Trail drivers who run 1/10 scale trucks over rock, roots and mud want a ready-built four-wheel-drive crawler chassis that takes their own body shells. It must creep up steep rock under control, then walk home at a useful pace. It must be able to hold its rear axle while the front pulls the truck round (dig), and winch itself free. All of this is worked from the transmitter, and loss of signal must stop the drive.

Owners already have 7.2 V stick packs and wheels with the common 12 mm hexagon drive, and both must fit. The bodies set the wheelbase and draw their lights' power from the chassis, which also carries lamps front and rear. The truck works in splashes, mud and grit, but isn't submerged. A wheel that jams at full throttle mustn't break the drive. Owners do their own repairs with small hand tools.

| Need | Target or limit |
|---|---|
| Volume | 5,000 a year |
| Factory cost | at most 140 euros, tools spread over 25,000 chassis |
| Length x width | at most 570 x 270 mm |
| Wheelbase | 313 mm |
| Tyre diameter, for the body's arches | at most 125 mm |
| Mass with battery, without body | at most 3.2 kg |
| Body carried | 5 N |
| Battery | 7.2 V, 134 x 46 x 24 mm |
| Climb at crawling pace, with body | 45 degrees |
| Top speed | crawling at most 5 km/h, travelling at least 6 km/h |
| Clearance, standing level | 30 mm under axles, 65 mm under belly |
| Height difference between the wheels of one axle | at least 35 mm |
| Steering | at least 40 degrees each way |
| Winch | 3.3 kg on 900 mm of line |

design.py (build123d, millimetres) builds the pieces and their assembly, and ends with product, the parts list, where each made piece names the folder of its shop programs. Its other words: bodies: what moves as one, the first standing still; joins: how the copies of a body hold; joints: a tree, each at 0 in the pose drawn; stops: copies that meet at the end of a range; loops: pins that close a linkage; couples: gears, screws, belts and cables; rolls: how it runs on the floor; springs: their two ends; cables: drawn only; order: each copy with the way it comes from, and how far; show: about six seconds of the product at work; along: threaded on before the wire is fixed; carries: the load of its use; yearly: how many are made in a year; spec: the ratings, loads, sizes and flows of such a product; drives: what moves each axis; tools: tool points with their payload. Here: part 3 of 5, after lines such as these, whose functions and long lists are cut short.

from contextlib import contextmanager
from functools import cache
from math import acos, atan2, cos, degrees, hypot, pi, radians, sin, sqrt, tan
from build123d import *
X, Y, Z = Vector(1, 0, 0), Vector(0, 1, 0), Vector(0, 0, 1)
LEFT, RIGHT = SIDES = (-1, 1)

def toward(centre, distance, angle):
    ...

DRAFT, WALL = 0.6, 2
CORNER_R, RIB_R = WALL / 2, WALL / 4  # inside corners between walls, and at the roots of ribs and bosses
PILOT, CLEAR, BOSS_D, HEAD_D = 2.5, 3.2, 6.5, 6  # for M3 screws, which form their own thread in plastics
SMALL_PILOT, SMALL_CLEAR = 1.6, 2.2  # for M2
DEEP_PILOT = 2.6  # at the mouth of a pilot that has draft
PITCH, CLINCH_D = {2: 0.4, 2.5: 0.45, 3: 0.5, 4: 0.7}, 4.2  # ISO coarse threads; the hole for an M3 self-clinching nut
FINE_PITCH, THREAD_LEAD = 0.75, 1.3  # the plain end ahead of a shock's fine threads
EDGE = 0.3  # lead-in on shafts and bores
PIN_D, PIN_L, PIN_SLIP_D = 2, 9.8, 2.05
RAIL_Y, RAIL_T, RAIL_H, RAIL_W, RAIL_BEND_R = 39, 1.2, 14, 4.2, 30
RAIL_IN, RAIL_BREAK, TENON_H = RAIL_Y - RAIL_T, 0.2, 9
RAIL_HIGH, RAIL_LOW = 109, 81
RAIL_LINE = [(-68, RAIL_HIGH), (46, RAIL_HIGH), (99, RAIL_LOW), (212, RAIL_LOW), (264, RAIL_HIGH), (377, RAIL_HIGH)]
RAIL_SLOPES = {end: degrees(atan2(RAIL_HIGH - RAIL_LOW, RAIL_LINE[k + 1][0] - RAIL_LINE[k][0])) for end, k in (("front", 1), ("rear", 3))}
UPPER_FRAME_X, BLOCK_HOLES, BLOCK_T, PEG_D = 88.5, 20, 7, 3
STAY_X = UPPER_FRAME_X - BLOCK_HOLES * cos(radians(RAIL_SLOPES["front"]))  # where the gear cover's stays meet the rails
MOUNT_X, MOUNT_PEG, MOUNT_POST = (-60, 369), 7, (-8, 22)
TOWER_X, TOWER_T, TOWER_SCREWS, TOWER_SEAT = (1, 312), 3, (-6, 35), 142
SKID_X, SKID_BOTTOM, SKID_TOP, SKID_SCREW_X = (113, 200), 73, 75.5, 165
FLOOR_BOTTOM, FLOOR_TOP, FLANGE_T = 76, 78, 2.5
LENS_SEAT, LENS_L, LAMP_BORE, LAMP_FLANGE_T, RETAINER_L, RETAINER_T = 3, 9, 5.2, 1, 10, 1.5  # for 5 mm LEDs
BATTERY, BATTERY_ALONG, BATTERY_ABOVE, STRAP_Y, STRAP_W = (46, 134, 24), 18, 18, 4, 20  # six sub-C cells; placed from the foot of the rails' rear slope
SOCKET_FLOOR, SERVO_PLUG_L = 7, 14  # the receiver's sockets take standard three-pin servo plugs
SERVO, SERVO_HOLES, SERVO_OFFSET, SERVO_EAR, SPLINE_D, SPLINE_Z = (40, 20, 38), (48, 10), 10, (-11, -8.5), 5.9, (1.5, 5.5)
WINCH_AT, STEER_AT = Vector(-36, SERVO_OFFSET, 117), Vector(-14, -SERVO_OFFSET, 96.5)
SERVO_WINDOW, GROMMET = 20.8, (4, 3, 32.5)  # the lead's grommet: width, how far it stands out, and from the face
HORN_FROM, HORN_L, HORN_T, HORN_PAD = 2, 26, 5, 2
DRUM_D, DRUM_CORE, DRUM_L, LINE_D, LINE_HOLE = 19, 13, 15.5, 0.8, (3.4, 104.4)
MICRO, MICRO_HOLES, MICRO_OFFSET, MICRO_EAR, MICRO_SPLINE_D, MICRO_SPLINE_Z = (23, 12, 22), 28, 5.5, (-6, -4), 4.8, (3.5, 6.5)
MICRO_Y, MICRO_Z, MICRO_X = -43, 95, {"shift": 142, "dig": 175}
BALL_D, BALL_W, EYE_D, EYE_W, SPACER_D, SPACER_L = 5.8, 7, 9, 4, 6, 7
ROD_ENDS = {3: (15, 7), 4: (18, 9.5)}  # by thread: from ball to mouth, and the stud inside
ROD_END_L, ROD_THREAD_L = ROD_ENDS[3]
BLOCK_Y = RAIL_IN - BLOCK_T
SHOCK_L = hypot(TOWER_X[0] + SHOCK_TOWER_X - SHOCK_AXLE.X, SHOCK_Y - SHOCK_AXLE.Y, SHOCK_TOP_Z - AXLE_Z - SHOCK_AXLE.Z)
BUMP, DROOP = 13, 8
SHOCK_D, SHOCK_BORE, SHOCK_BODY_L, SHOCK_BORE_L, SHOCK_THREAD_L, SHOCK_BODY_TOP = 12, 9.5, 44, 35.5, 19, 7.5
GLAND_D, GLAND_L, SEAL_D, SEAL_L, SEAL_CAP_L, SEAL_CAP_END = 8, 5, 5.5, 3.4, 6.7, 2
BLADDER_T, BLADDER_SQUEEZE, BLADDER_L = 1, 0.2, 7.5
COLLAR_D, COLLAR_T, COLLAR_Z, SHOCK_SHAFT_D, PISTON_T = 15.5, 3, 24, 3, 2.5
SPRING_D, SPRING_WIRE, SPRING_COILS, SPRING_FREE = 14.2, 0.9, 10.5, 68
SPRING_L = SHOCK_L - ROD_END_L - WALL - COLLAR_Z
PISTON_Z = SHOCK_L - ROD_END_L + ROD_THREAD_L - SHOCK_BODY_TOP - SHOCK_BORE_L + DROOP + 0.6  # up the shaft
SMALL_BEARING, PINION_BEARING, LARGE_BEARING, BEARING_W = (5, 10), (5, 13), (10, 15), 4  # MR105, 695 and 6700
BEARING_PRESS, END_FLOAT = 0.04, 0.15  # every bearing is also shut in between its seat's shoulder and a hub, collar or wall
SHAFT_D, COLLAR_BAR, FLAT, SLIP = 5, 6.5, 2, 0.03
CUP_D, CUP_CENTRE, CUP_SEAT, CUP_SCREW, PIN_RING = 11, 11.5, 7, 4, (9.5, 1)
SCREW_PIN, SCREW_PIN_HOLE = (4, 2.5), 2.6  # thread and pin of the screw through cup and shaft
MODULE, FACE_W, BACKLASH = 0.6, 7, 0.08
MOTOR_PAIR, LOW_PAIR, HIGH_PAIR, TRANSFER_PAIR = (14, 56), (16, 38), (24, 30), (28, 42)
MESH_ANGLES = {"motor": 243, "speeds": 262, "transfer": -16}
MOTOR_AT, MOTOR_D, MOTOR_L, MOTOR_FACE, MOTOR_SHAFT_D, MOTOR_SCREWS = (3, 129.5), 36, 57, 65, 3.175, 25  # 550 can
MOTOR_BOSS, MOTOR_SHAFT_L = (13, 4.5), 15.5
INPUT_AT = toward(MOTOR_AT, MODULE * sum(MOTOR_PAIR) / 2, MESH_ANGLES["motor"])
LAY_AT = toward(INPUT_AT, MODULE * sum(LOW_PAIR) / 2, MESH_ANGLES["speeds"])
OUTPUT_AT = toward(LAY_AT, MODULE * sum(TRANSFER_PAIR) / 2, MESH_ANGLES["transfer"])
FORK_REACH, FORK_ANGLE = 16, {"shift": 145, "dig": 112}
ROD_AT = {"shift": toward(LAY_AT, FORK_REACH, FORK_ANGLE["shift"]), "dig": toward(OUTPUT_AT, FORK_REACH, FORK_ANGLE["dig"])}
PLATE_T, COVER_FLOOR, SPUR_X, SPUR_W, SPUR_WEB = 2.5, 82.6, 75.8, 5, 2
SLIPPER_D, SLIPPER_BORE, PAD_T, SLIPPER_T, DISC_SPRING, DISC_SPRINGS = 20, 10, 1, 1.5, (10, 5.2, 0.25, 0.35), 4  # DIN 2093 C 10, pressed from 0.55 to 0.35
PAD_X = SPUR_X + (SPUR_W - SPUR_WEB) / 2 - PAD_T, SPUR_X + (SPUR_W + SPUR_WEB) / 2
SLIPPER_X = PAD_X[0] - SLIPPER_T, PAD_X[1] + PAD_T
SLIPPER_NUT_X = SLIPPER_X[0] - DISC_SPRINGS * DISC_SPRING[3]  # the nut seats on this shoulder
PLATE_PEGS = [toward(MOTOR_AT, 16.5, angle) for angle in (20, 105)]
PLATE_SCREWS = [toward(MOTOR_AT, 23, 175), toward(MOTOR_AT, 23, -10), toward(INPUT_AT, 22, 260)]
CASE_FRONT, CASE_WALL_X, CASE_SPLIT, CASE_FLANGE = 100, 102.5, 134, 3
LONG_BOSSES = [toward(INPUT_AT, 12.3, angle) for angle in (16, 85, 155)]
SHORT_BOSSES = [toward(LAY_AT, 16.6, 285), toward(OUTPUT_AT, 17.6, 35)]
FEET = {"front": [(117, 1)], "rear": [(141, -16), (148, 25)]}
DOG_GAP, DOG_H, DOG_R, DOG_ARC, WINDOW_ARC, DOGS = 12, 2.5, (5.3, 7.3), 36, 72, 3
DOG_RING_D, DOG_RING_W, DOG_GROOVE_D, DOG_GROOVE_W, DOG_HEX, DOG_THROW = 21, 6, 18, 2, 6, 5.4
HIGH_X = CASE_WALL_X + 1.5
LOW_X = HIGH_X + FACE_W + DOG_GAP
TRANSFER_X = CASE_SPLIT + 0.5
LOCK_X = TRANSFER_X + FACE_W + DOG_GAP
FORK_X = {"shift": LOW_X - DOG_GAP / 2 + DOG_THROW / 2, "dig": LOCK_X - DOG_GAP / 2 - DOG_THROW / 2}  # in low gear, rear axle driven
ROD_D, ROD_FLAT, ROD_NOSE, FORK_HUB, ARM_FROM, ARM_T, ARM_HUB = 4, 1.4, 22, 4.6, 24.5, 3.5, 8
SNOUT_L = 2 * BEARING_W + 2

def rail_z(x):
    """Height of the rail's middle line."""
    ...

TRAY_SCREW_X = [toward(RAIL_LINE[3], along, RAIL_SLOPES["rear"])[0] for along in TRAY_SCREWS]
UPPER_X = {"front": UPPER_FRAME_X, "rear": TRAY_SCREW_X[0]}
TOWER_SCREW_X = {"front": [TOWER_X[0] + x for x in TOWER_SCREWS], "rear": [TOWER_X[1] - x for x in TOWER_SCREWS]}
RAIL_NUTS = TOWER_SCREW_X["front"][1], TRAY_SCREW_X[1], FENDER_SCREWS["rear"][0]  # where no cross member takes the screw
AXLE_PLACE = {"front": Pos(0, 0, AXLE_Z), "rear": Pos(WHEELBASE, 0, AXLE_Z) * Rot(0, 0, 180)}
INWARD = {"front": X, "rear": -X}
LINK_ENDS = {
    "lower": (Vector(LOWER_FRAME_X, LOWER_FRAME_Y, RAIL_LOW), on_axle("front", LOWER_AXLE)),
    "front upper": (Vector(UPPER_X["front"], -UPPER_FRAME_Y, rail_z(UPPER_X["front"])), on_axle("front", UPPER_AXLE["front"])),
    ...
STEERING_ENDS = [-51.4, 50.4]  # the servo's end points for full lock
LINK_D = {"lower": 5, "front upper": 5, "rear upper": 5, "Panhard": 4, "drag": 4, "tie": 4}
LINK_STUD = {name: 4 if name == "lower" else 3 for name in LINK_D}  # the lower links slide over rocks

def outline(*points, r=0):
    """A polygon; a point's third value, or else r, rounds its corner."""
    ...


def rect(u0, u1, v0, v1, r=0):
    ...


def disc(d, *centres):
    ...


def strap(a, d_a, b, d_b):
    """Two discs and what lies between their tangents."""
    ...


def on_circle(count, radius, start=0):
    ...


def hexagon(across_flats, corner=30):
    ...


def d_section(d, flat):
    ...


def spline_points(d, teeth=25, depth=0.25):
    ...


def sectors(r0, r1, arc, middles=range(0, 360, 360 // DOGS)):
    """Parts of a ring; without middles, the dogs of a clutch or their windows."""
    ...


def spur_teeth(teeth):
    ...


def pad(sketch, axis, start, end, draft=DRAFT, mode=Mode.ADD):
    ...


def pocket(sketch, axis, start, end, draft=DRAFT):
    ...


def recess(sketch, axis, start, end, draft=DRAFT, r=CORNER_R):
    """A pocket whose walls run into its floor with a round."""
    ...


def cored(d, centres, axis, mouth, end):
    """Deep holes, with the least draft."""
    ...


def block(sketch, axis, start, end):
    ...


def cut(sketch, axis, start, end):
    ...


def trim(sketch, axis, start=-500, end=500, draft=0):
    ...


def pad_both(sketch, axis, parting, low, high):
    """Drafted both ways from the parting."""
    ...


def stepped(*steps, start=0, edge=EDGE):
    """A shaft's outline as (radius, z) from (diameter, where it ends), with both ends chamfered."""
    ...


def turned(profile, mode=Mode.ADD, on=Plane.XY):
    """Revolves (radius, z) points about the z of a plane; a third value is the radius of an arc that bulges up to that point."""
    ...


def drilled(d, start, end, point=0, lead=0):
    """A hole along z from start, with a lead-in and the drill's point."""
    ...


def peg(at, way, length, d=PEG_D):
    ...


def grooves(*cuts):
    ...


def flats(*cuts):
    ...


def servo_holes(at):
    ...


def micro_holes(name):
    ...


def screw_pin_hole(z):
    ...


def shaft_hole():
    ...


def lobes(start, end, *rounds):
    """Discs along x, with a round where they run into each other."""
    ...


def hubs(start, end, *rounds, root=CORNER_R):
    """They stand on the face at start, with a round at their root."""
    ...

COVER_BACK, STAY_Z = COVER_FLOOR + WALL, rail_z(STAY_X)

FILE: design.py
def make_gear_cover():
    """Its neck is piloted on the gear case's boss and its pegs locate the motor plate; two stays carry the motor's weight to the rails."""
    mouth, low, high = MOTOR_FACE + PLATE_T, STAY_Z - BOSS_D / 2, STAY_Z + BOSS_D / 2
    with BuildPart() as cover:
        pad(strap(MOTOR_AT, 42, INPUT_AT, 40.4), "x", mouth, COVER_BACK, 1)
        chamfer(cover.faces().sort_by(Axis.X)[-1].edges(), 1.5)
        lobes(mouth, mouth + 9, *[(at, BOSS_D / 2) for at in PLATE_SCREWS])
        for side, shoulder, root in ((LEFT, (-25, 110), 17), (RIGHT, (14, 117), 0)):
            block(outline((side * BLOCK_Y, low), (side * BLOCK_Y, high), shoulder, (side * root, low)), "x", mouth, mouth + 2.5)
            pad(rect(side * 18, side * BLOCK_Y, low, high), "x", mouth, 2 * STAY_X - mouth)
        hubs(COVER_BACK, COVER_BACK + WALL, *[(at, 4.8) for at in LONG_BOSSES], root=RIB_R)
        hubs(COVER_BACK + WALL, CASE_FRONT, *[(at, 3.4) for at in LONG_BOSSES])
        hubs(COVER_BACK, CASE_FRONT - 0.5, (INPUT_AT, 9))
        for at in LONG_BOSSES:
            pad(strap(INPUT_AT, 8, at, 5.4), "x", COVER_BACK, CASE_FRONT - 0.5)
        recess(strap(MOTOR_AT, 38.2, INPUT_AT, 36.8), "x", mouth, COVER_FLOOR, 1)
        for at in PLATE_PEGS:
            pad(strap(at, 3.8, toward(at, 1.9, degrees(atan2(at[1] - MOTOR_AT[1], at[0] - MOTOR_AT[0]))), 3.8), "x", COVER_FLOOR, mouth)
            peg((mouth, *at), -X, PLATE_T - 0.3)
        pocket(disc(14.5, INPUT_AT), "x", COVER_FLOOR, CASE_FRONT)
        cut(disc(HEAD_D, *LONG_BOSSES), "x", COVER_FLOOR, COVER_BACK)
        cored(CLEAR + 0.3, LONG_BOSSES, "x", COVER_BACK, CASE_FRONT)
        cored(DEEP_PILOT, PLATE_SCREWS, "x", mouth, mouth + 9)
        for side in SIDES:
            cut(disc(PILOT, (STAY_X, STAY_Z)), "y", side * (BLOCK_Y - 10.5), side * BLOCK_Y)
    return cover.part


MOTOR_TURN = MESH_ANGLES["motor"] - 90
MOTOR_HOLES = [toward(MOTOR_AT, side * MOTOR_SCREWS / 2, MOTOR_TURN) for side in SIDES]
PLATE_HOLES = [(MOTOR_BOSS[0] + 0.05, [MOTOR_AT]), (CLEAR, MOTOR_HOLES), (PEG_D + 0.05, PLATE_PEGS)]


def motor_plate_outline():
    with BuildSketch() as plate:
        add(strap(MOTOR_AT, 42, INPUT_AT, 40.4))
        add(disc(9.4, *PLATE_SCREWS))
        fillet(plate.vertices().filter_by(lambda v: any(abs(hypot(v.X - y, v.Y - z) - 4.7) < 0.01 and min(hypot(v.X - c[0], v.Y - c[1]) for c in (MOTOR_AT, INPUT_AT)) < 21.1 for y, z in PLATE_SCREWS)), 2)
    return plate.sketch


def make_motor_plate():
    """Flat, with the gearbox's y and z as its x and y; the hole for the motor's boss and those for the cover's pegs fix the mesh."""
    with BuildPart() as plate:
        block(motor_plate_outline(), "z", 0, PLATE_T)
        for d, centres in PLATE_HOLES:
            cut(disc(d, *centres), "z", 0, PLATE_T)
        cut(disc(CLEAR, *PLATE_SCREWS), "z", 0, PLATE_T)
    return plate.part


PINION_HUB, PINION_HUB_D, PINION_BORE, MOTOR_PINION_X = 4.7, 10, 3.2, MOTOR_FACE + MOTOR_BOSS[1] + 0.5


def make_motor_pinion(drilled=True):
    with BuildPart() as gear:
        block(disc(PINION_HUB_D), "z", 0, PINION_HUB)
        block(spur_teeth(MOTOR_PAIR[0]), "z", PINION_HUB, PINION_HUB + SPUR_W + 1)
        cut(disc(PINION_BORE if drilled else PINION_BORE - 0.4), "z", 0, 12)
        if drilled:
            cut(disc(3, (0, PINION_HUB / 2)), "x", 0, 6)
    return gear.part


def make_spur_gear():
    """It turns freely on the shaft; a hexagonal ridge on each side of its web drives a slipper pad."""
    web = (SPUR_W - SPUR_WEB) / 2, (SPUR_W + SPUR_WEB) / 2
    with BuildSketch() as ridge:
        add(hexagon(SLIPPER_D + 2.6))
        add(hexagon(SLIPPER_D + 0.2), mode=Mode.SUBTRACT)
    with BuildPart() as gear:
        block(spur_teeth(MOTOR_PAIR[1]), "z", 0, SPUR_W)
        cut(disc(28.6), "z", 0, SPUR_W)
        block(disc(28.6), "z", *web)
        for boss in (ridge.sketch, disc(SLIPPER_BORE - 1.4)):
            block(boss, "z", web[0] - PAD_T + 0.3, web[1] + PAD_T - 0.3)
        cut(disc(SHAFT_D + 0.1), "z", 0, SPUR_W)
    return gear.part


def slipper_hole():
    return d_section(SHAFT_D + 0.1, FLAT + 0.05)


def make_slipper_plate():
    with BuildPart() as plate:
        block(disc(SLIPPER_D), "z", 0, SLIPPER_T)
        cut(slipper_hole(), "z", 0, SLIPPER_T)
    return plate.part


HUB_D, FREE_BORE, HEAD = 8, SHAFT_D + 2 * SLIP, (7, 1.2)
GEARS = {  # teeth, hub ahead of them, hub behind them, side of the dogs, turns freely
    "high pinion": (HIGH_PAIR[0], HIGH_X - CASE_WALL_X - END_FLOAT, 0, 0, False),
    "low pinion": (LOW_PAIR[0], 0, CASE_SPLIT - LOW_X - FACE_W - END_FLOAT, 0, False),
    "high gear": (HIGH_PAIR[1], HIGH_X - CASE_WALL_X - 0.1, 0, 1, True),
    "low gear": (LOW_PAIR[1], 0, TRANSFER_X - LOW_X - FACE_W - 0.1, -1, True),
    "transfer pinion": (TRANSFER_PAIR[0], 0, 0.5, 0, False),
    "transfer gear": (TRANSFER_PAIR[1], 0.5, 0, 1, False),
}


def case_gear(name, stock=0):
    teeth, ahead, behind, dogs, free = GEARS[name]
    with BuildPart() as gear:
        block(spur_teeth(teeth), "z", 0, FACE_W)
        block(disc(HUB_D), "z", -ahead, FACE_W + behind)
        if dogs:
            block(sectors(*DOG_R, DOG_ARC), "z", *((FACE_W, FACE_W + DOG_H) if dogs > 0 else (0, -DOG_H)))
        cut(disc(FREE_BORE - 2 * stock) if free else shaft_hole(), "z", -ahead, FACE_W + behind)
        if name == "transfer gear":
            cut(disc(HEAD[0] + 0.3), "z", FACE_W - HEAD[1], FACE_W)
    return gear.part


def make_high_pinion():
    return case_gear("high pinion")


def make_low_pinion():
    return case_gear("low pinion")


def make_high_gear():
    return case_gear("high gear")


def make_low_gear():
    return case_gear("low gear")


def make_transfer_pinion():
    return case_gear("transfer pinion")


def make_transfer_gear():
    return case_gear("transfer gear")


def dog_windows():
    return sectors(DOG_R[0] - 0.2, DOG_R[1] + 0.2, WINDOW_ARC)


def make_dog_ring(grooved=True):
    with BuildPart() as ring:
        block(disc(DOG_RING_D), "z", -DOG_RING_W / 2, DOG_RING_W / 2)
        if grooved:
            grooves((DOG_GROOVE_D, -DOG_GROOVE_W / 2, DOG_GROOVE_W / 2))
        cut(hexagon(DOG_HEX + 0.1, 0), "z", -DOG_RING_W, DOG_RING_W)
        cut(dog_windows(), "z", -DOG_RING_W, DOG_RING_W)
    return ring.part


# The four shafts have the truck's x as their z.
INPUT_SHAFT = stepped((4, SLIPPER_NUT_X), (SHAFT_D, HIGH_X + FACE_W), (7, LOW_X), (SHAFT_D, CASE_SPLIT + BEARING_W), start=MOTOR_FACE + PLATE_T + 0.5)
INPUT_FLATS = [(FLAT, SLIPPER_NUT_X, HIGH_X + FACE_W), (FLAT, LOW_X, CASE_SPLIT + BEARING_W)]
INPUT_GROOVES = [(3, SLIPPER_NUT_X - 1.2, SLIPPER_NUT_X), (4, SLIPPER_X[1] + SLIPPER_T, SLIPPER_X[1] + SLIPPER_T + 0.8)]  # thread relief, and the slipper's clip
LAY_HEX = (HIGH_X + FACE_W + 0.05, LOW_X - 0.05)
LAY_SHAFT = stepped((SHAFT_D, LAY_HEX[0]), (7, LAY_HEX[1]), (SHAFT_D, TRANSFER_X + FACE_W + 0.5 + BEARING_W), start=CASE_WALL_X - BEARING_W)
LAY_FLATS = [(FLAT, TRANSFER_X, LAY_SHAFT[-1][1])]
OUTPUT_SHAFT = stepped((SHAFT_D, TRANSFER_X + FACE_W - HEAD[1]), (HEAD[0], TRANSFER_X + FACE_W), start=CASE_SPLIT - SNOUT_L - CUP_SEAT)
OUTPUT_FLATS = [(FLAT, OUTPUT_SHAFT[0][1], TRANSFER_X + FACE_W - HEAD[1])]
OUTPUT_END, NOSE_BORE, NOSE_L = TRANSFER_X + FACE_W, 2.5, 4  # the dig shaft's nose runs in the output shaft and steadies its overhung gear
DIG_SHAFT = stepped((NOSE_BORE - 0.06, OUTPUT_END + 0.3), (7, LOCK_X), (SHAFT_D, LOCK_X + SNOUT_L + CUP_SEAT), start=OUTPUT_END - NOSE_L + 0.5)
OUTPUT_PIN_X, DIG_PIN_X = CASE_SPLIT - SNOUT_L - CUP_SCREW, LOCK_X + SNOUT_L + CUP_SCREW


def make_input_shaft():
    with BuildPart() as shaft:
        turned(INPUT_SHAFT)
        flats(*INPUT_FLATS)
        grooves(*INPUT_GROOVES)
    return shaft.part


def make_lay_shaft():
    with BuildPart() as shaft:
        turned(LAY_SHAFT)
        trim(hexagon(DOG_HEX, 0), "z")
        flats(*LAY_FLATS)
    return shaft.part


def make_dig_shaft():
    with BuildPart() as shaft:
        turned(DIG_SHAFT)
        trim(hexagon(DOG_HEX, 0), "z")
        screw_pin_hole(DIG_PIN_X)
    return shaft.part


def make_output_shaft():
    with BuildPart() as shaft:
        turned(OUTPUT_SHAFT)
        flats(*OUTPUT_FLATS)
        drilled(NOSE_BORE, OUTPUT_END, OUTPUT_END - NOSE_L, 118, EDGE)
        screw_pin_hole(OUTPUT_PIN_X)
    return shaft.part


CLIP_GROOVE = 0.7
SHIFT_ROD = stepped((ROD_D, ARM_FROM + ARM_HUB + 2), start=-ROD_NOSE)
ROD_FLATS = [(ROD_FLAT, -ROD_NOSE, FORK_HUB / 2), (ROD_FLAT, ARM_FROM, SHIFT_ROD[-1][1])]
ROD_GROOVES = [(3.2, -FORK_HUB / 2 - CLIP_GROOVE, -FORK_HUB / 2), (3.2, ARM_FROM + ARM_HUB, ARM_FROM + ARM_HUB + CLIP_GROOVE)]


def make_shift_rod():
    """From the middle of its fork."""
    with BuildPart() as rod:
        turned(SHIFT_ROD)
        grooves(*ROD_GROOVES)
        flats(*ROD_FLATS)
    return rod.part


def rod_hole(play=0.1):
    return d_section(ROD_D + play, ROD_FLAT + play / 2)


def make_shift_fork():
    half, bore = DOG_GROOVE_W / 2 - 0.1, DOG_GROOVE_D / 2 + 0.15
    with BuildPart() as fork:
        block(disc(24), "z", -half, half)
        block(rect(8, FORK_REACH, -2.4, 2.4), "z", -half, half)
        cut(rect(-15, -1.5, -15, 15), "z", -half, half)
        cut(strap((-5, 0), 2 * bore, (0, 0), 2 * bore), "z", -half, half)
        block(disc(7.2, (FORK_REACH, 0)), "z", -FORK_HUB / 2, FORK_HUB / 2)
        cut(Pos(FORK_REACH, 0) * rod_hole(), "z", -FORK_HUB, FORK_HUB)
    return fork.part


# A servo saver: a C-spring holds the horn's lug in line with the hub's up to 8 N at the rod, and gives while the dogs meet tip to tip; at 20 N a key takes over.
ARM_PIN_D, MICRO_HORN_Z, SAVER_Z = 2.6, (3.7, 5.7), (9.6, 10.6)
SAVER_D, SAVER_HUB_D, SAVER_RING_R, SAVER_STRIP, SAVER_LUG, SAVER_KEY, SAVER_GIVE, SAVER_PRELOAD = 12.2, 6.8, 5.6, (0.7, 3.6), 30, 24, 14, 11


def rod_arm(name):
    """From its rod; its pin lies in the slot of the servo's horn."""
    reach = ROD_AT[name][0] - (MICRO_Y + MICRO_HORN_Z[1] + 0.8)
    top = ARM_HUB - ARM_T / 2
    with BuildPart() as rib:
        pad(rect(-reach, 0, -1.2, 1.2), "z", 0, top)
        trim(outline((0, 0), (0, top), (-reach / 3, top), (3 - reach, ARM_T / 2), (3 - reach, 0)), "y")
    with BuildPart() as arm:
        pad_both(strap((0, 0), 8, (2.2 - reach, 0), 4.4), "z", 0, -ARM_T / 2, ARM_T / 2)
        pad(disc(7.4), "z", 0, top)
        add(rib.part)
        block(disc(ARM_PIN_D), "x", 1 - reach, -reach - 3.3)
        cut(Rot(0, 0, FORK_ANGLE[name]) * rod_hole(-0.04), "z", -ARM_T, ARM_HUB)
    return arm.part


def make_shift_arm():
    return rod_arm("shift")


def make_dig_arm():
    return rod_arm("dig")


def make_micro_horn():
    """From its servo's face."""
    top, bore_r, rim_r = MICRO_HORN_Z[1], SAVER_HUB_D / 2 + 0.1, SAVER_RING_R - SAVER_STRIP[0] / 2 - 0.1
    with BuildPart() as horn:
        block(strap((0, 0), SAVER_D, (10.6, 0), 5.8), "z", *MICRO_HORN_Z)
        block(sectors(bore_r, rim_r, 360 - SAVER_KEY - 2 * SAVER_GIVE, [180]), "z", top, SAVER_Z[0] - 0.2)
        block(sectors(rim_r - 0.3, SAVER_D / 2, SAVER_LUG, [180]), "z", top, (top + SAVER_Z[0]) / 2 - 0.1)
        cut(disc(2 * bore_r), "z", *MICRO_HORN_Z)
        cut(strap((7.8, 0), ARM_PIN_D + 0.2, (10.6, 0), ARM_PIN_D + 0.2), "z", *MICRO_HORN_Z)
    return horn.part


def make_saver_hub():
    """From its servo's face."""
    rim_r = SAVER_RING_R - SAVER_STRIP[0] / 2
    with BuildPart() as hub:
        block(disc(SAVER_D), "z", *SAVER_Z)
        block(disc(SAVER_HUB_D), "z", MICRO_SPLINE_Z[0] + 0.3, SAVER_Z[0])
        block(sectors(SAVER_HUB_D / 2 - 0.3, rim_r - 0.15, SAVER_KEY, [0]), "z", MICRO_HORN_Z[1] + 0.2, SAVER_Z[0])
        block(sectors(rim_r, SAVER_D / 2, SAVER_LUG, [180]), "z", (MICRO_HORN_Z[1] + SAVER_Z[0]) / 2 + 0.1, SAVER_Z[0])
        cut(outline(*spline_points(MICRO_SPLINE_D, 20)), "z", *MICRO_SPLINE_Z)
        cut(disc(SMALL_CLEAR), "z", MICRO_SPLINE_Z[1], SAVER_Z[1])
    return hub.part


def make_saver_spring():
    """From its middle; left free, it closes by SAVER_PRELOAD degrees more."""
    t, w = SAVER_STRIP
    with BuildPart() as spring:
        block(sectors(SAVER_RING_R - t / 2, SAVER_RING_R + t / 2, 360 - SAVER_LUG, [0]), "z", -w / 2, w / 2)
    return spring.part


def meshed(driver_turn, teeth, mate, toward_mate, near=0):
    """The turn, nearest to near, at which a gear meshes with its driver."""
    turn, pitch = toward_mate + 180 - (driver_turn - toward_mate) * teeth / mate + 180 / mate, 360 / mate
    return turn - pitch * round((turn - near) / pitch)


OUTPUT_TURN = meshed(0, *TRANSFER_PAIR, MESH_ANGLES["transfer"], 180)

# ---------------------------------------------------------------- steering arm, winch drum, links and shocks

SPLINE_PILOT, HORN_ENDS, HORN_STEP = 5.4, (10, 7.5), HORN_L - 3.5


def make_steering_arm():
    """From its servo's face; the drag link's ball stands on the pad at its tip."""
    top = HORN_FROM + HORN_T + HORN_PAD
    with BuildPart() as arm:
        block(strap((0, 0), HORN_ENDS[0], (HORN_L, 0), HORN_ENDS[1]), "z", HORN_FROM, top)
        cut(rect(-HORN_L, HORN_STEP, -HORN_L, HORN_L), "z", top - HORN_PAD, top)
        cut(outline(*spline_points(SPLINE_D)), "z", HORN_FROM, SPLINE_Z[1])
        cut(disc(CLEAR), "z", HORN_FROM, top)
        cut(disc(3, (HORN_L, 0)), "z", HORN_FROM, top)
    return arm.part


DRUM_END, DRUM_LINE_HOLE = HORN_FROM + DRUM_L, (7.6, 1.2)
WINCH_DRUM, DRUM_GROOVE = stepped((10, 6), (DRUM_D, DRUM_END), start=HORN_FROM), (DRUM_CORE, 7.5, DRUM_END - 2.5)


def make_winch_drum():
    """From its servo's face; it takes 900 mm of 0.8 mm line in three layers."""
    with BuildPart() as drum:
        turned(WINCH_DRUM)
        grooves(DRUM_GROOVE)
        cut(outline(*spline_points(SPLINE_D)), "z", HORN_FROM, SPLINE_Z[1])
        drilled(CLEAR, HORN_FROM, DRUM_END)
        cut(disc(DRUM_LINE_HOLE[1], (DRUM_LINE_HOLE[0], 0)), "z", DRUM_GROOVE[2], DRUM_END)
    return drum.part


BALL_NECK, BALL_BORE, RELIEFS = 4.2, 3.1, {3: (2.3, 1.1), 4: (3, 1.5)}
BALL_SEAM = sqrt(BALL_D ** 2 - BALL_NECK ** 2) / 2
PIVOT_BALL = [(BALL_NECK / 2, -BALL_W / 2), (BALL_NECK / 2, -BALL_SEAM), (BALL_NECK / 2, BALL_SEAM, BALL_D / 2), (BALL_NECK / 2, BALL_W / 2)]
BALL_SPACER = stepped((SPACER_D, SPACER_L))


def make_pivot_ball():
    with BuildPart() as ball:
        turned(PIVOT_BALL)
        drilled(BALL_BORE, -BALL_W / 2, BALL_W / 2)
    return ball.part


def make_ball_spacer():
    with BuildPart() as spacer:
        turned(BALL_SPACER)
        drilled(BALL_BORE, 0, SPACER_L)
    return spacer.part


def ball_socket():
    """The ball snaps past a lip at either side."""
    lip, r = 2.75, BALL_D / 2 + SLIP
    seam = sqrt(r ** 2 - lip ** 2)
    turned([(lip + 0.65, -EYE_W / 2 - 0.01), (lip, -seam - 0.2), (lip, -seam), (lip, seam, r), (lip, seam + 0.2), (lip + 0.65, EYE_W / 2 + 0.01)], Mode.SUBTRACT)


def link_outline(name):
    """A threaded stud at both ends; z from the ball at one end."""
    (a, b), d = LINK_ENDS[name], LINK_STUD[name]
    near, stud = ROD_ENDS[d]
    far = (b - a).length - near
    return stepped((d, near), (LINK_D[name], far), (d, far + stud), start=near - stud)


def link_reliefs(name):
    (near, stud), (d, width) = ROD_ENDS[LINK_STUD[name]], RELIEFS[LINK_STUD[name]]
    far = link_outline(name)[-1][1] - stud
    return [(d, near - width, near), (d, far, far + width)]


def link_rod(name):
    with BuildPart() as rod:
        turned(link_outline(name))
        grooves(*link_reliefs(name))
    return rod.part


def make_lower_link():
    return link_rod("lower")


def make_front_upper_link():
    return link_rod("front upper")


def make_rear_upper_link():
    return link_rod("rear upper")


def make_panhard_bar():
    return link_rod("Panhard")


def make_drag_link():
    return link_rod("drag")


def make_tie_rod():
    return link_rod("tie")


# The shock's body, caps and collar have z from the upper ball, down the shock.
SHOCK_BOTTOM = SHOCK_BODY_TOP + SHOCK_BODY_L
SHOCK_BODY = [(SHOCK_D / 2 - 0.45, SHOCK_BODY_TOP), (SHOCK_D / 2 - 0.45, SHOCK_BODY_TOP + THREAD_LEAD), (SHOCK_D / 2, SHOCK_BODY_TOP + THREAD_LEAD + 0.45),
              (SHOCK_D / 2, SHOCK_BOTTOM - GLAND_L - 1), (GLAND_D / 2, SHOCK_BOTTOM - GLAND_L - 1),
              (GLAND_D / 2, SHOCK_BOTTOM - THREAD_LEAD - 0.45), (GLAND_D / 2 - 0.45, SHOCK_BOTTOM - THREAD_LEAD), (GLAND_D / 2 - 0.45, SHOCK_BOTTOM)]
SHOCK_GUIDE_D, CAP_FLOOR, CAP_MOUTH = SHOCK_SHAFT_D + 0.1, SHOCK_BODY_TOP - BLADDER_T + BLADDER_SQUEEZE, 14

SEAL_CAP = stepped((11.5, SHOCK_BOTTOM + SEAL_CAP_END), start=SHOCK_BOTTOM + SEAL_CAP_END - SEAL_CAP_L, edge=0.5)
SHOCK_COLLAR = stepped((COLLAR_D, COLLAR_Z), start=COLLAR_Z - COLLAR_T)
PISTON_GROOVES = [(2.3, PISTON_Z - CLIP_GROOVE, PISTON_Z), (2.3, PISTON_Z + PISTON_T, PISTON_Z + PISTON_T + CLIP_GROOVE)]
SHOCK_SHAFT = stepped((SHOCK_SHAFT_D, PISTON_Z + PISTON_T + 2))
CUP_BOSS = SHOCK_L - ROD_END_L - SHOCK_BOTTOM - SEAL_CAP_END - BUMP


def make_shock_body():
    with BuildPart() as body:
        turned(SHOCK_BODY)
        drilled(SHOCK_BORE, SHOCK_BODY_TOP, SHOCK_BODY_TOP + SHOCK_BORE_L, lead=0.2)
        drilled(SEAL_D, SHOCK_BOTTOM, SHOCK_BOTTOM - SEAL_L)
        drilled(SHOCK_GUIDE_D, SHOCK_BODY_TOP, SHOCK_BOTTOM)
    return body.part


def make_shock_cap(tapped=SHOCK_D):
    """From its ball; the shock lies along x. M12 x 0.75 inside."""
    with BuildPart() as cap:
        block(strap((0, 0), EYE_D, (3.5, 0), 6), "z", -EYE_W / 2, EYE_W / 2)
        turned([(5.5, 5), (7.5, 6.5), (7.5, CAP_MOUTH)], on=Plane.YZ)
        ball_socket()
        cut(disc(SHOCK_D - FINE_PITCH), "x", CAP_FLOOR, CAP_MOUTH)
        cut(disc(tapped), "x", SHOCK_BODY_TOP + THREAD_LEAD, CAP_MOUTH)
    return cap.part


def make_shock_bladder():
    """From the cap's floor. Its flange seals the body; the air in it makes room for the shaft."""
    with BuildPart() as bladder:
        turned([(5.55, 0), (5.55, BLADDER_T), (4.5, BLADDER_T), (4.3, BLADDER_L - 0.8), (3.5, BLADDER_L)])
        turned([(3.75, 0), (3.5, BLADDER_L - 1.2), (3.1, BLADDER_L - 0.8)], Mode.SUBTRACT)
    return bladder.part


def make_seal_cap():
    with BuildPart() as cap:
        turned(SEAL_CAP)
        drilled(GLAND_D - FINE_PITCH, SEAL_CAP[0][1], SHOCK_BOTTOM)
        drilled(GLAND_D, SEAL_CAP[0][1], SHOCK_BOTTOM - THREAD_LEAD)
        drilled(SHOCK_GUIDE_D, SEAL_CAP[0][1], SEAL_CAP[-1][1])
    return cap.part


def make_shock_collar():
    with BuildPart() as collar:
        turned(SHOCK_COLLAR)
        drilled(SHOCK_D, COLLAR_Z - COLLAR_T, COLLAR_Z)
    return collar.part


def make_shock_shaft():
    with BuildPart() as shaft:
        turned(SHOCK_SHAFT)
        grooves(*PISTON_GROOVES)
    return shaft.part


def make_piston():
    with BuildPart() as piston:
        block(disc(SHOCK_BORE - 0.2), "z", 0, PISTON_T)
        cut(disc(SHOCK_SHAFT_D + 0.1), "z", 0, PISTON_T)
        cut(disc(1.6, *on_circle(2, SHOCK_BORE / 2 - 0.3)), "z", 0, PISTON_T)
    return piston.part


def make_spring_cup():
    """From the rod end that it sits on; its boss is the bump stop."""
    with BuildPart() as cup:
        turned([(5, -2.5), (COLLAR_D / 2, 0.5), (COLLAR_D / 2, WALL), (SPRING_D / 2 - SPRING_WIRE - 0.15, WALL), (SPRING_D / 2 - SPRING_WIRE - 0.25, WALL + 1.5), (3.4, WALL + 1.5), (3.3, CUP_BOSS)])
        cut(disc(6.4), "z", -2.5, 0)
        cut(disc(SHOCK_SHAFT_D + 0.2), "z", 0, CUP_BOSS)
    return cup.part


def make_shock_spring():
    with BuildPart() as spring:
        block(disc(SPRING_D), "z", 0, SPRING_L)
        cut(disc(SPRING_D - 2 * SPRING_WIRE), "z", 0, SPRING_L)
    return spring.part


# ---------------------------------------------------------------- bought parts

def screw(head, d, length):
    """From the face that bears on the work; the shank points to -z."""
    tip = [(0.38 * d, -length), (d / 2, 0.12 * d - length)]
    crown = {"button": [(d / 2, 0), (0.95 * d, 0), (0.95 * d, 0.25), (0.38 * d, 0.55 * d, 1.1 * d)],
             "cap": [(d / 2, 0), (0.5 * d + 0.95, 0), (0.5 * d + 0.95, 0.9 * d), (0.5 * d + 0.75, d)],
             "countersunk": [(d / 2, -0.6 * d + 0.35 * (d < 3)), (1.1 * d - 0.35 * (d < 3), 0)],
             "set": [(d / 2, 0)]}[head]
    with BuildPart() as part:
        turned(tip + crown)
        cut(hexagon(0.5 * d if head == "set" else 0.67 * d), "z", crown[-1][1], crown[-1][1] - 0.38 * d)
    return part.part


def lock_nut(d, across_flats, height):
    with BuildPart() as nut:
        block(hexagon(across_flats), "z", 0, 0.8 * d)
        turned([(across_flats / 2 - 0.15, 0.8 * d), (across_flats / 2 - 0.15, height - 0.5), (across_flats / 2 - 0.6, height)])
        cut(disc(d), "z", 0, height)
    return nut.part


def e_clip(groove, outside, t=0.6):
    """It opens toward -x."""
    with BuildPart() as clip:
        block(disc(outside), "z", 0, t)
        cut(disc(groove), "z", 0, t)
        cut(outline((0, -0.42 * groove), (-0.3 * groove, -0.42 * groove), (-outside, -0.9 * groove), (-outside, 0.9 * groove), (-0.3 * groove, 0.42 * groove), (0, 0.42 * groove)), "z", 0, t)
    return clip.part


def bearing_inner(bore, _):
    with BuildPart() as ring:
        block(disc(bore + 1.6), "z", 0, BEARING_W)
        cut(disc(bore), "z", 0, BEARING_W)
    return ring.part


def bearing_outer(bore, outside):
    with BuildPart() as ring:
        block(disc(outside), "z", 0, BEARING_W)
        cut(disc(bore + 1.66), "z", 0, BEARING_W)
        for z in (0, BEARING_W - 0.2):
            cut(disc(outside - 1.4), "z", z, z + 0.2)
    return ring.part


def make_rail_nut():
    with BuildPart() as nut:
        turned([(CLINCH_D / 2, -0.9), (CLINCH_D / 2, 0), (3.15, 0), (3.15, 1.5)])
        cut(disc(3), "z", -0.9, 1.5)
    return nut.part


def ball_link(d):
    """From its ball; the shank lies along x."""
    length, stud = ROD_ENDS[d]
    with BuildPart() as end:
        block(strap((0, 0), EYE_D, (6, 0), 5), "z", -EYE_W / 2, EYE_W / 2)
        turned([(1.9, 4.2), (d / 2 + 1.6, length / 2), (d / 2 + 1.6, length)], on=Plane.YZ)
        ball_socket()
        cut(disc(d - PITCH[d]), "x", length - stud - 2.5, length)
        cut(disc(d), "x", length - stud - 1, length)
    return end.part


def make_cross_pin():
    with BuildPart() as pin:
        turned(stepped((PIN_D, PIN_L / 2), start=-PIN_L / 2, edge=0.2))
    return pin.part


def make_screw_pin():
    """From its top; the thread's end bears on the shaft."""
    (d, pin_d), wall = SCREW_PIN, (CUP_D - SHAFT_D) / 2
    with BuildPart() as pin:
        turned(stepped((pin_d, -wall), (d, 0), start=-CUP_D))
        cut(hexagon(2), "z", 0, -1.8)
    return pin.part


def make_slipper_pad():
    with BuildPart() as lining:
        block(hexagon(SLIPPER_D), "z", 0, PAD_T)
        cut(disc(SLIPPER_BORE), "z", 0, PAD_T)
    return lining.part


def make_disc_spring():
    """As fitted; its outer rim lies on z = 0."""
    outside, bore, t, height = DISC_SPRING
    with BuildPart() as spring:
        revolve(Plane.XZ * outline((bore / 2, height - t), (outside / 2, 0), (outside / 2, t), (bore / 2, height)), Axis.Z)
    return spring.part


def o_ring(bore, cord):
    with BuildPart() as ring:
        Torus((bore + cord) / 2, cord / 2)
    return ring.part


MOTOR_FLAT = MOTOR_SHAFT_D / 2 - 0.35


def make_motor_can():
    r, boss_r, boss_h = MOTOR_D / 2, MOTOR_BOSS[0] / 2, MOTOR_BOSS[1]
    with BuildPart() as can:
        turned([(5, -MOTOR_L - 3), (5, -MOTOR_L), (r - 1, -MOTOR_L), (r, 1 - MOTOR_L), (r, -42), (r + 0.6, -42), (r + 0.6, -8), (r, -8), (r, -1), (r - 1, 0), (boss_r, 0), (boss_r, boss_h)])
        for side in SIDES:
            block(rect(side * 12 - 0.4, side * 12 + 0.4, -2.4, 2.4), "z", -MOTOR_L, -MOTOR_L - 5)
            cut(rect(-5, 5, side * (r - 1), side * r), "z", -51, -46)
        cut(disc(MOTOR_SHAFT_D + 0.05), "z", -20, boss_h)
        cut(disc(3, *on_circle(2, MOTOR_SCREWS / 2)), "z", -5, 0)
    return can.part


def make_motor_shaft():
    with BuildPart() as shaft:
        turned(stepped((MOTOR_SHAFT_D, MOTOR_SHAFT_L), start=-19.9))
        flats((MOTOR_FLAT, MOTOR_BOSS[1] + 0.5, MOTOR_SHAFT_L))
    return shaft.part


def servo_case(size, offset, ears, holes, hole_d, spline_d, spline_z, cap_d):
    """From its face, on the output's axis."""
    (length, width, height), x = size, -offset
    span = max(h[0] for h in holes) + (3 if hole_d > 3 else 2)
    with BuildPart() as case:
        block(rect(x - length / 2, x + length / 2, -width / 2, width / 2, 1.2), "z", -height, 0)
        for z in (-height + 0.22 * height, ears[0] - 2):
            with BuildSketch() as seam:
                add(rect(x - length, x + length, -width, width))
                add(rect(x - length / 2 + 0.3, x + length / 2 - 0.3, 0.3 - width / 2, width / 2 - 0.3, 1), mode=Mode.SUBTRACT)
            cut(seam.sketch, "z", z, z + 0.4)
        block(rect(x - span, x + span, 0.7 - width / 2, width / 2 - 0.7, 1), "z", *ears)
        block(disc(cap_d), "z", 0, spline_z[0])
        cut(Pos(x, 0) * disc(hole_d, *holes), "z", *ears)
        cut(disc(spline_d + 0.05), "z", -6, spline_z[0])
        cut(disc(spline_d + 3.4), "z", -3.05, -0.95)
        corners = [(x + dx * (length / 2 - width / 8), dy * (width / 2 - width / 8)) for dx in SIDES for dy in SIDES]
        cut(disc(width / 5.5, *corners), "z", -height, 1 - height)
        block(disc(width / 7, *corners), "z", 1 - height, 0.2 - height)  # its screws' heads
    return case.part


def servo_output(d, teeth, spline_z, thread):
    with BuildPart() as output:
        block(disc(d), "z", -5.9, spline_z[0])
        block(disc(d + 3), "z", -3, -1)  # its last gear, shut in the case
        block(outline(*spline_points(d, teeth)), "z", *spline_z)
        cut(disc(thread), "z", spline_z[1] - 6, spline_z[1])
    return output.part


def make_servo_case():
    holes = [(dx * SERVO_HOLES[0] / 2, dy * SERVO_HOLES[1] / 2) for dx in SIDES for dy in SIDES]
    return servo_case(SERVO, SERVO_OFFSET, SERVO_EAR, holes, 3.4, SPLINE_D, SPLINE_Z, 13)


def make_steering_case():
    (width, out, below), end = GROMMET, SERVO[0] / 2 - SERVO_OFFSET
    with BuildPart() as case:
        add(make_servo_case())
        block(rect(-width / 2, width / 2, -below - 1.5, -below + 1.5, 0.8), "x", end - 1, end + out)
    return case.part


def make_micro_case():
    return servo_case(MICRO, MICRO_OFFSET, MICRO_EAR, [(side * MICRO_HOLES / 2, 0) for side in SIDES], SMALL_CLEAR, MICRO_SPLINE_D, MICRO_SPLINE_Z, 11)


def battery_section(more=0):
    r = BATTERY[2] / 2
    return strap((r - BATTERY[0] / 2, r), 2 * (r + more), (BATTERY[0] / 2 - r, r), 2 * (r + more))


BATTERY_CAP_Y = BATTERY[1] / 2 - 8


def make_battery():
    with BuildPart() as pack:
        block(battery_section(-0.3), "y", -BATTERY_CAP_Y, BATTERY_CAP_Y)
    return pack.part


def make_battery_cap():
    with BuildPart() as cap:
        block(battery_section(), "y", BATTERY_CAP_Y, BATTERY[1] / 2)
        chamfer(cap.faces().sort_by(Axis.Y)[-1].edges(), 1.5)
    return cap.part


def make_battery_strap():
    def loop(more):
        x, top = BATTERY[0] / 2 - 0.25 + more, BATTERY[2] - 0.3 + more
        return outline((-x, -WALL - more, 0.3 + more), (x, -WALL - more, 0.3 + more), (x, top, 11.7 + more), (-x, top, 11.7 + more))
    with BuildPart() as band:
        block(loop(1.2), "y", STRAP_Y - STRAP_W / 2, STRAP_Y + STRAP_W / 2)
        cut(loop(0), "y", STRAP_Y - STRAP_W, STRAP_Y + STRAP_W)
    return band.part


def make_speed_controller():
    with BuildPart() as controller:
        block(rect(-16, 16, -18, 18, 2), "z", 0, 13)
        for k in range(7):
            block(rect(-12.6 + 4 * k, -11.4 + 4 * k, -4, 16), "z", 13, 18)
        block(rect(6, 13, -15, -10, 1), "z", 13, 15.5)  # its switch
    return controller.part


def make_receiver():
    with BuildPart() as receiver:
        block(rect(-7.5, 7.5, -16, 16, 1.5), "z", 0, 13)
        for k in range(6):
            cut(rect(-4, 4, -14.3 + 2.8 * k, -11.9 + 2.8 * k), "z", SOCKET_FLOOR, 13)
    return receiver.part


def make_plug_half():
    """Half of a T-plug, from the face where the two meet."""
    with BuildPart() as plug:
        block(rect(-6.7, 6.7, -4, 4, 1), "z", 0, 9)
        for k in range(3):
            for side in SIDES:
                cut(rect(side * 6.2, side * 7, -5, 5), "z", 2 + 2 * k, 3 + 2 * k)
    return plug.part


def make_lamp():
    with BuildPart() as lamp:
        turned([(2.9, 0), (2.9, LAMP_FLANGE_T), (2.5, LAMP_FLANGE_T), (2.5, 6.1), (0, 8.6, 2.5)])
        block(rect(-1.5, 1.5, -0.25, 0.25), "z", -4, 0)
    return lamp.part


def make_body_contact():
    with BuildPart() as contact:
        block(strap((0, -5), 4, (0, 5), 4), "z", 0, 2.5)
        block(disc(1.6, (0, -1.5), (0, 1.5)), "z", 2.5, 3)
    return contact.part


# ---------------------------------------------------------------- where each copy goes, in the order of assembly

PLACES, BODIES, JOINS, ORDER = {}, {"frame": []}, [], []
JOINTS, LOOPS, COUPLES, STOPS, SPRINGS, DRIVES = [], [], [], [], [], []
BENCHES = [ORDER]


def seat(origin, z, x=None):
    """A place: the piece's z along z, and its x as near to x as it can lie."""
    z = Vector(z).normalized()
    x = (Y if abs(z.X) > 0.9 else X) if x is None else Vector(x)
    return Plane(origin, x_dir=x - z * x.dot(z), z_dir=z).location


def along(place, way):
    return (place * Pos(way)).position - place.position


def spot(place, *point):
    return (place * Pos(*point)).position


def copy(piece, place=Location(), body="frame"):
    PLACES.setdefault(piece, []).append(place)
    name = f"{piece}-{len(PLACES[piece])}"
    BODIES.setdefault(body, []).append(name)
    return name


def put(way, travel, *names, **how):
    BENCHES[-1].append({"put": list(names), **({"from": way, "travel": travel} if way else {}), **how})
    return names[0] if len(names) == 1 else names


def begin(*names):
    return put(None, 0, *names)


@contextmanager
def aside(name, way, travel, **how):
    """What is built as a group first, and then put in as one."""
    BENCHES.append([])
    yield
    ORDER.append({"group": name, "steps": BENCHES.pop()})
    put(way, travel, "@" + name, **how)


def screws(piece, out, points, body="frame"):
    return put(out, float(piece.rpartition("x")[2]) + 1, *[copy(piece, seat(point, out), body) for point in points])


def nuts(piece, out, points, body="frame", travel=7):
    return put(out, travel, *[copy(piece, seat(point, out), body) for point in points])


def bearing(size, place, housing, fixed, turning, way, travel=12):
    """Its outer ring is a light press in the housing."""
    outer = copy(f"{size} bearing outer", place, fixed)
    put(way, travel, outer, copy(f"{size} bearing inner", place, turning))
    JOINS.append([outer, housing, "press"])


def joint(name, kind, on, moves, at, axis, **more):
    JOINTS.append({"name": name, "type": kind, "on": on, "moves": moves, "at": at, "axis": axis, **more})


def on_shaft(centre, x, turn=0):
    return seat((x, *centre), X, (0, *toward((0, 0), 1, turn)))


def eye_place(at, shank, axis):
    return seat(at, axis - shank * axis.dot(shank), shank)


def bolt(piece, out, head, grip, body="frame", travel=7):
    """A screw through so much, and its lock nut."""
    screws(piece, out, [head], body)
    nuts("Lock nut M3", -out, [head - out * grip], body, travel)


def rod_end(at, shank, axis, body, ball_body, piece="Rod end"):
    """Screws a ball link on a rod."""
    shank = shank.normalized()
    put(-shank, 11, copy(piece, eye_place(at, shank, axis), body), copy(piece + " ball", seat(at, axis), ball_body))


def link(name, piece, a, b, ends, way, travel, **how):
    """A rod between two balls; ends: the body and the bolt's direction at each."""
    with aside(name, way, travel, **how):
        begin(copy(piece, seat(a, b - a), name))
        for at, other, (body, axis) in zip((a, b), (b, a), ends):
            rod_end(at, other - at, axis, name, body, "Large rod end" if piece == "Lower link" else "Rod end")


def hang(name, a, b, ends, carries=False):
    """The ball joints of a link; one link of each axle carries it, the others close loops."""
    joint(name, "ball", ends[0][0], name, a, (b - a).normalized())
    if carries:
        joint(ends[1][0], "ball", name, ends[1][0], b, ends[1][1])
    else:
        LOOPS.append({"between": [name, ends[1][0]], "at": b, "axis": ends[1][1], "type": "ball"})


def servo(name, place, turn, body, size="Servo"):
    pair = copy(f"{size} case", place), copy(f"{size} output", place * Rot(0, 0, turn), body)
    joint(name, "hinge", "frame", body, place.position, along(place, Z))
    return pair


def rail(side, piece):
    channel = begin(copy(piece))
    JOINS.extend([nut, channel, "press"] for nut in nuts("Rail nut", -side * Y, [(x, side * RAIL_IN, rail_z(x)) for x in RAIL_NUTS]))
    for end, x in UPPER_X.items():
        uphill = -INWARD[end] + Z * tan(radians(RAIL_SLOPES[end]))
        JOINS.append([put(-side * Y, 8, copy("Rail block", seat((x, side * RAIL_IN, rail_z(x)), -side * Y, uphill))), channel, "press"])


def tower(end, side):
    """Its screws also hold the cross member inside the rail."""
    put(side * Y, 10, copy("Shock tower A" if (side == RIGHT) == (end == "front") else "Shock tower B", Pos(TOWER_X[end == "rear"], 0, 0) * Rot(0, 0, 180 * (end == "rear"))))
    for x in TOWER_SCREW_X[end]:
        screws("Screw M3x6" if x in RAIL_NUTS else "Forming screw 3x12", side * Y, [(x, side * (RAIL_Y + TOWER_T), RAIL_HIGH)])


def skid_screw(side):
    screws("Forming screw 3x10", side * Y, [(SKID_SCREW_X, side * (RAIL_Y + FLANGE_T), RAIL_LOW)])


# The frame. Screws that end in metal without a lock nut are set with threadlocker, which no join names
rail(RIGHT, "Rail right")
put(-Y, 10, copy("Skid plate"))
put(Y, 10, copy("Floor plate right"))
skid_screw(RIGHT)
put(-Y, 10, copy("Rear deck"))
tower("rear", RIGHT)
with aside("servo tray", -Y, 10):
    begin(copy("Servo tray"))
    WINCH, STEER = seat(WINCH_AT, -Z, Y), seat(STEER_AT, -Z, -Y)
    winch_servo = put(Z, 20, *servo("winch", WINCH, 0, "drum", "Winch servo"))
    screws("Forming screw 3x10", Z, [(*hole, WINCH_AT.Z - SERVO_EAR[0]) for hole in servo_holes(WINCH_AT)])
    drum = put(-Z, 25, copy("Winch drum", WINCH, "drum"))
    screws("Screw M3x16", -Z, [spot(WINCH, 0, 0, DRUM_END)], "drum")
    steering_servo = put(-Z, 35, *servo("steering", STEER, 90, "steering arm"))
    JOINTS[-1]["range"] = STEERING_ENDS
    screws("Forming screw 3x10", -Z, [(*hole, STEER_AT.Z - SERVO_EAR[1]) for hole in servo_holes(STEER_AT)])
    put(-Z, 6, copy("Steering arm", STEER * Rot(0, 0, 90), "steering arm"))
    screws("Screw M3x6", -Z, [spot(STEER, 0, 0, HORN_FROM + HORN_T)], "steering arm")
tower("front", RIGHT)
put(-Y, 10, copy("Bumper mount", Pos(MOUNT_X[0], 0, RAIL_HIGH)), copy("Bumper mount", Pos(MOUNT_X[1], 0, RAIL_HIGH) * Rot(0, 0, 180)))
with aside("left rail", -Y, 10):
    rail(LEFT, "Rail left")
for end in AXLE_PLACE:
    tower(end, LEFT)

# The gearbox; gears, dogs and cross joints are greased as they go in, which no step names
ROD, RODS = {name: on_shaft(ROD_AT[name], FORK_X[name], FORK_ANGLE[name]) for name in ROD_AT}, {}
DOG_SHAFT = {"shift": (LAY_AT, 0, "lay shaft", -1), "dig": (OUTPUT_AT, OUTPUT_TURN, "dig shaft", 1)}


def dog_clutch(name):
    """The ring on its hexagon, and the fork with its rod."""
    centre, turn, shaft, way = DOG_SHAFT[name]
    put(X, 25, copy("Dog ring", on_shaft(centre, FORK_X[name], turn), name + " ring"))
    with aside(name + " fork", along(ROD[name], X), 14):
        RODS[name] = begin(copy("Shift rod", ROD[name], name + " rod"))
        put(-X, 27, copy("Shift fork", on_shaft(centre, FORK_X[name], FORK_ANGLE[name]), name + " rod"))
        put(-along(ROD[name], X), 5, copy("Clip 3.2", ROD[name] * Pos(0, 0, ROD_GROOVES[0][1] + 0.05) * Rot(0, 0, 180), name + " rod"))
    joint(name + " rod", "slide", "frame", name + " rod", ROD[name].position, X, range=sorted([0, way * DOG_THROW]))
    joint(name + " ring", "slide", shaft, name + " ring", Vector(FORK_X[name], *centre), X)
    LOOPS.append({"between": [name + " rod", name + " ring"], "at": Vector(FORK_X[name], *centre), "axis": X})


with aside("gearbox", Z, 60):
    front_case = begin(copy("Front gear case"))
    bearing("Small", on_shaft(INPUT_AT, CASE_WALL_X - BEARING_W), front_case, "frame", "input shaft", X, 38)
    bearing("Small", on_shaft(LAY_AT, CASE_WALL_X - BEARING_W), front_case, "frame", "lay shaft", X, 38)
    bearing("Small", on_shaft(OUTPUT_AT, CASE_SPLIT - BEARING_W), front_case, "frame", "output", X)
    bearing("Small", on_shaft(OUTPUT_AT, CASE_SPLIT - SNOUT_L), front_case, "frame", "output", -X)
    with aside("input shaft", X, 70):
        begin(copy("Input shaft", on_shaft(INPUT_AT, 0), "input shaft"))
        put(-X, 45, copy("High pinion", on_shaft(INPUT_AT, HIGH_X), "input shaft"))
    with aside("lay shaft", X, 50):
        begin(copy("Lay shaft", on_shaft(LAY_AT, 0), "lay shaft"))
        dog_clutch("shift")
        put(-X, 20, copy("High gear", on_shaft(LAY_AT, HIGH_X, meshed(0, *HIGH_PAIR, MESH_ANGLES["speeds"])), "high gear"))
    put(X, 25, copy("Low pinion", on_shaft(INPUT_AT, LOW_X), "input shaft"))
    put(X, 30, copy("Low gear", on_shaft(LAY_AT, LOW_X, meshed(0, *LOW_PAIR, MESH_ANGLES["speeds"])), "low gear"))
    put(X, 15, copy("Transfer pinion", on_shaft(LAY_AT, TRANSFER_X), "lay shaft"))
    with aside("output", X, 30):
        begin(copy("Output shaft", on_shaft(OUTPUT_AT, 0, OUTPUT_TURN), "output"))
        put(-X, 30, copy("Transfer gear", on_shaft(OUTPUT_AT, TRANSFER_X, OUTPUT_TURN), "output"))
    with aside("rear case", X, 30):
        rear_case = begin(copy("Rear gear case"))
        bearing("Small", on_shaft(INPUT_AT, CASE_SPLIT), rear_case, "frame", "input shaft", -X)
        bearing("Small", on_shaft(LAY_AT, LAY_SHAFT[-1][1] - BEARING_W), rear_case, "frame", "lay shaft", -X, 15)
        bearing("Small", on_shaft(OUTPUT_AT, LOCK_X), rear_case, "frame", "dig shaft", -X, 25)
        bearing("Small", on_shaft(OUTPUT_AT, LOCK_X + SNOUT_L - BEARING_W), rear_case, "frame", "dig shaft", X)
        with aside("dig", -X, 45):
            begin(copy("Dig shaft", on_shaft(OUTPUT_AT, 0, OUTPUT_TURN), "dig shaft"))
            dog_clutch("dig")
    screws("Forming screw 3x12", X, [(CASE_SPLIT + CASE_FLANGE, *at) for at in LONG_BOSSES + SHORT_BOSSES])
    for name, piece in (("shift", "Shift arm"), ("dig", "Dig arm")):
        JOINS.append([put(X, 12, copy(piece, on_shaft(ROD_AT[name], FORK_X[name] + ARM_FROM + ARM_T / 2), name + " rod")), RODS[name], "press"])
        put(along(ROD[name], X), 5, copy("Clip 3.2", ROD[name] * Pos(0, 0, ROD_GROOVES[1][1] + 0.05), name + " rod"))
    put(-Y, 7, copy("Clip 4", on_shaft(INPUT_AT, INPUT_GROOVES[1][1], 180), "input shaft"))
    put(-X, 35, copy("Gear cover"))
    screws("Forming screw 3x25", -X, [(COVER_BACK, *at) for at in LONG_BOSSES])
    for piece, x in (("Slipper plate", SLIPPER_X[1]), ("Slipper pad", PAD_X[1]), ("Spur gear", SPUR_X), ("Slipper pad", PAD_X[0]), ("Slipper plate", SLIPPER_X[0])):
        put(-X, 16, copy(piece, on_shaft(INPUT_AT, x), "input shaft"))
    for k in range(DISC_SPRINGS):
        put(-X, 8, copy("Disc spring", seat((SLIPPER_X[0] - DISC_SPRING[3] * (k + 1 - k % 2), *INPUT_AT), X * (-1) ** k), "input shaft"))
    nuts("Lock nut M4", -X, [(SLIPPER_NUT_X, *INPUT_AT)], "input shaft")
    with aside("motor", -X, 18):
        ROTOR_TURN = meshed(0, *MOTOR_PAIR[::-1], MESH_ANGLES["motor"] - 180)
        motor = begin(copy("Motor can", on_shaft(MOTOR_AT, MOTOR_FACE, MOTOR_TURN)), copy("Motor shaft", on_shaft(MOTOR_AT, MOTOR_FACE, ROTOR_TURN), "rotor"))
        put(X, 18, copy("Motor plate", seat((MOTOR_FACE, 0, 0), X)))
        screws("Screw M3x6", X, [(MOTOR_FACE + PLATE_T, *at) for at in MOTOR_HOLES])
        PINION = on_shaft(MOTOR_AT, MOTOR_PINION_X, ROTOR_TURN)
        put(X, 12, copy("Motor pinion", PINION, "rotor"))
        screws("Set screw M3x3", along(PINION, X), [spot(PINION, MOTOR_FLAT + 3, 0, PINION_HUB / 2)], "rotor")
    screws("Forming screw 3x10", -X, [(MOTOR_FACE, *at) for at in PLATE_SCREWS])
screws("Countersunk screw 3x10", -Z, [(*foot, SKID_BOTTOM) for foot in FEET["front"] + FEET["rear"]])
for name, body, centre, x in (("motor", "rotor", MOTOR_AT, MOTOR_FACE), ("input", "input shaft", INPUT_AT, HIGH_X), ("lay", "lay shaft", LAY_AT, LOW_X), ("output", "output", OUTPUT_AT, TRANSFER_X),
                              ("dig shaft", "dig shaft", OUTPUT_AT, LOCK_X)):
    joint(name, "hinge", "frame", body, Vector(x, *centre), X)
for name, x in (("high gear", HIGH_X), ("low gear", LOW_X)):
    joint(name, "hinge", "frame", name, Vector(x + FACE_W / 2, *LAY_AT), X)  # it runs on the lay shaft
for shaft, gear, (y, z), x in (("lay shaft", "low gear", LAY_AT, LOW_X), ("dig shaft", "output", OUTPUT_AT, OUTPUT_END)):
    LOOPS.append({"between": [shaft, gear], "at": Vector(x, y + sum(DOG_R) / 2, z), "axis": X})
for follows, drive, (teeth, mate), pair in (("input", "motor", MOTOR_PAIR, ("Spur gear", "Motor pinion")), ("low gear", "input", LOW_PAIR, ("Low gear", "Low pinion")),
                                            ("high gear", "input", HIGH_PAIR, ("High gear", "High pinion")), ("output", "lay", TRANSFER_PAIR, ("Transfer gear", "Transfer pinion"))):
    COUPLES.append({"follows": follows, "drive": drive, "ratio": -teeth / mate, "between": [piece + "-1" for piece in pair]})

# The left floor plate, with the shift and dig servos
with aside("left floor", -Y, 15):
    begin(copy("Floor plate left"))
    for name, x in MICRO_X.items():
        pin = Vector(FORK_X[name] + ARM_FROM + ARM_T / 2, MICRO_Y + sum(MICRO_HORN_Z) / 2, ROD_AT[name][1])
        lean = [degrees(atan2(pin.Z - MICRO_Z, pin.X + throw - x)) for throw in (0, DOG_SHAFT[name][3] * DOG_THROW)]
        place = seat((x, MICRO_Y, MICRO_Z), Y, X)
        pair = put(Z, 15, *servo(name, place, -lean[0], name + " horn", "Micro servo"))
        JOINTS[-1]["range"] = sorted([0, round(lean[0] - lean[1], 1)])
        screws("Forming screw 2x6", Y, [(hole, MICRO_Y + MICRO_EAR[1], MICRO_Z) for hole in micro_holes(name)])
        horn = place * Rot(0, 0, -lean[0])
        put(Y, 5, copy("Micro horn", horn, name + " horn"))
        put(Y, 5, copy("Saver spring", horn * Pos(0, 0, (MICRO_HORN_Z[1] + SAVER_Z[0]) / 2), name + " horn"))
        put(Y, 7, copy("Saver hub", horn, name + " horn"))
        screws("Screw M2x8", Y, [spot(horn, 0, 0, SAVER_Z[1])], name + " horn")
        LOOPS.append({"between": [name + " horn", name + " rod"], "at": pin, "axis": Y, "type": "slot", "along": along(horn, X)})
        DRIVES.append({"joint": name, "by": pair, "rated": 0.12, "peak": 0.3, "speed": 500})
skid_screw(LEFT)

# Battery tray
TRAY = Pos(RAIL_LINE[3][0], 0, RAIL_LOW) * Rot(0, -RAIL_SLOPES["rear"], 0) * Pos(BATTERY_ALONG, 0, BATTERY_ABOVE)
put(along(TRAY, Z), 30, copy("Battery tray", TRAY))
for side in SIDES:
    screws("Screw M3x6", side * Y, [(TRAY_SCREW_X[1], side * (RAIL_Y + FLANGE_T), rail_z(TRAY_SCREW_X[1]))])
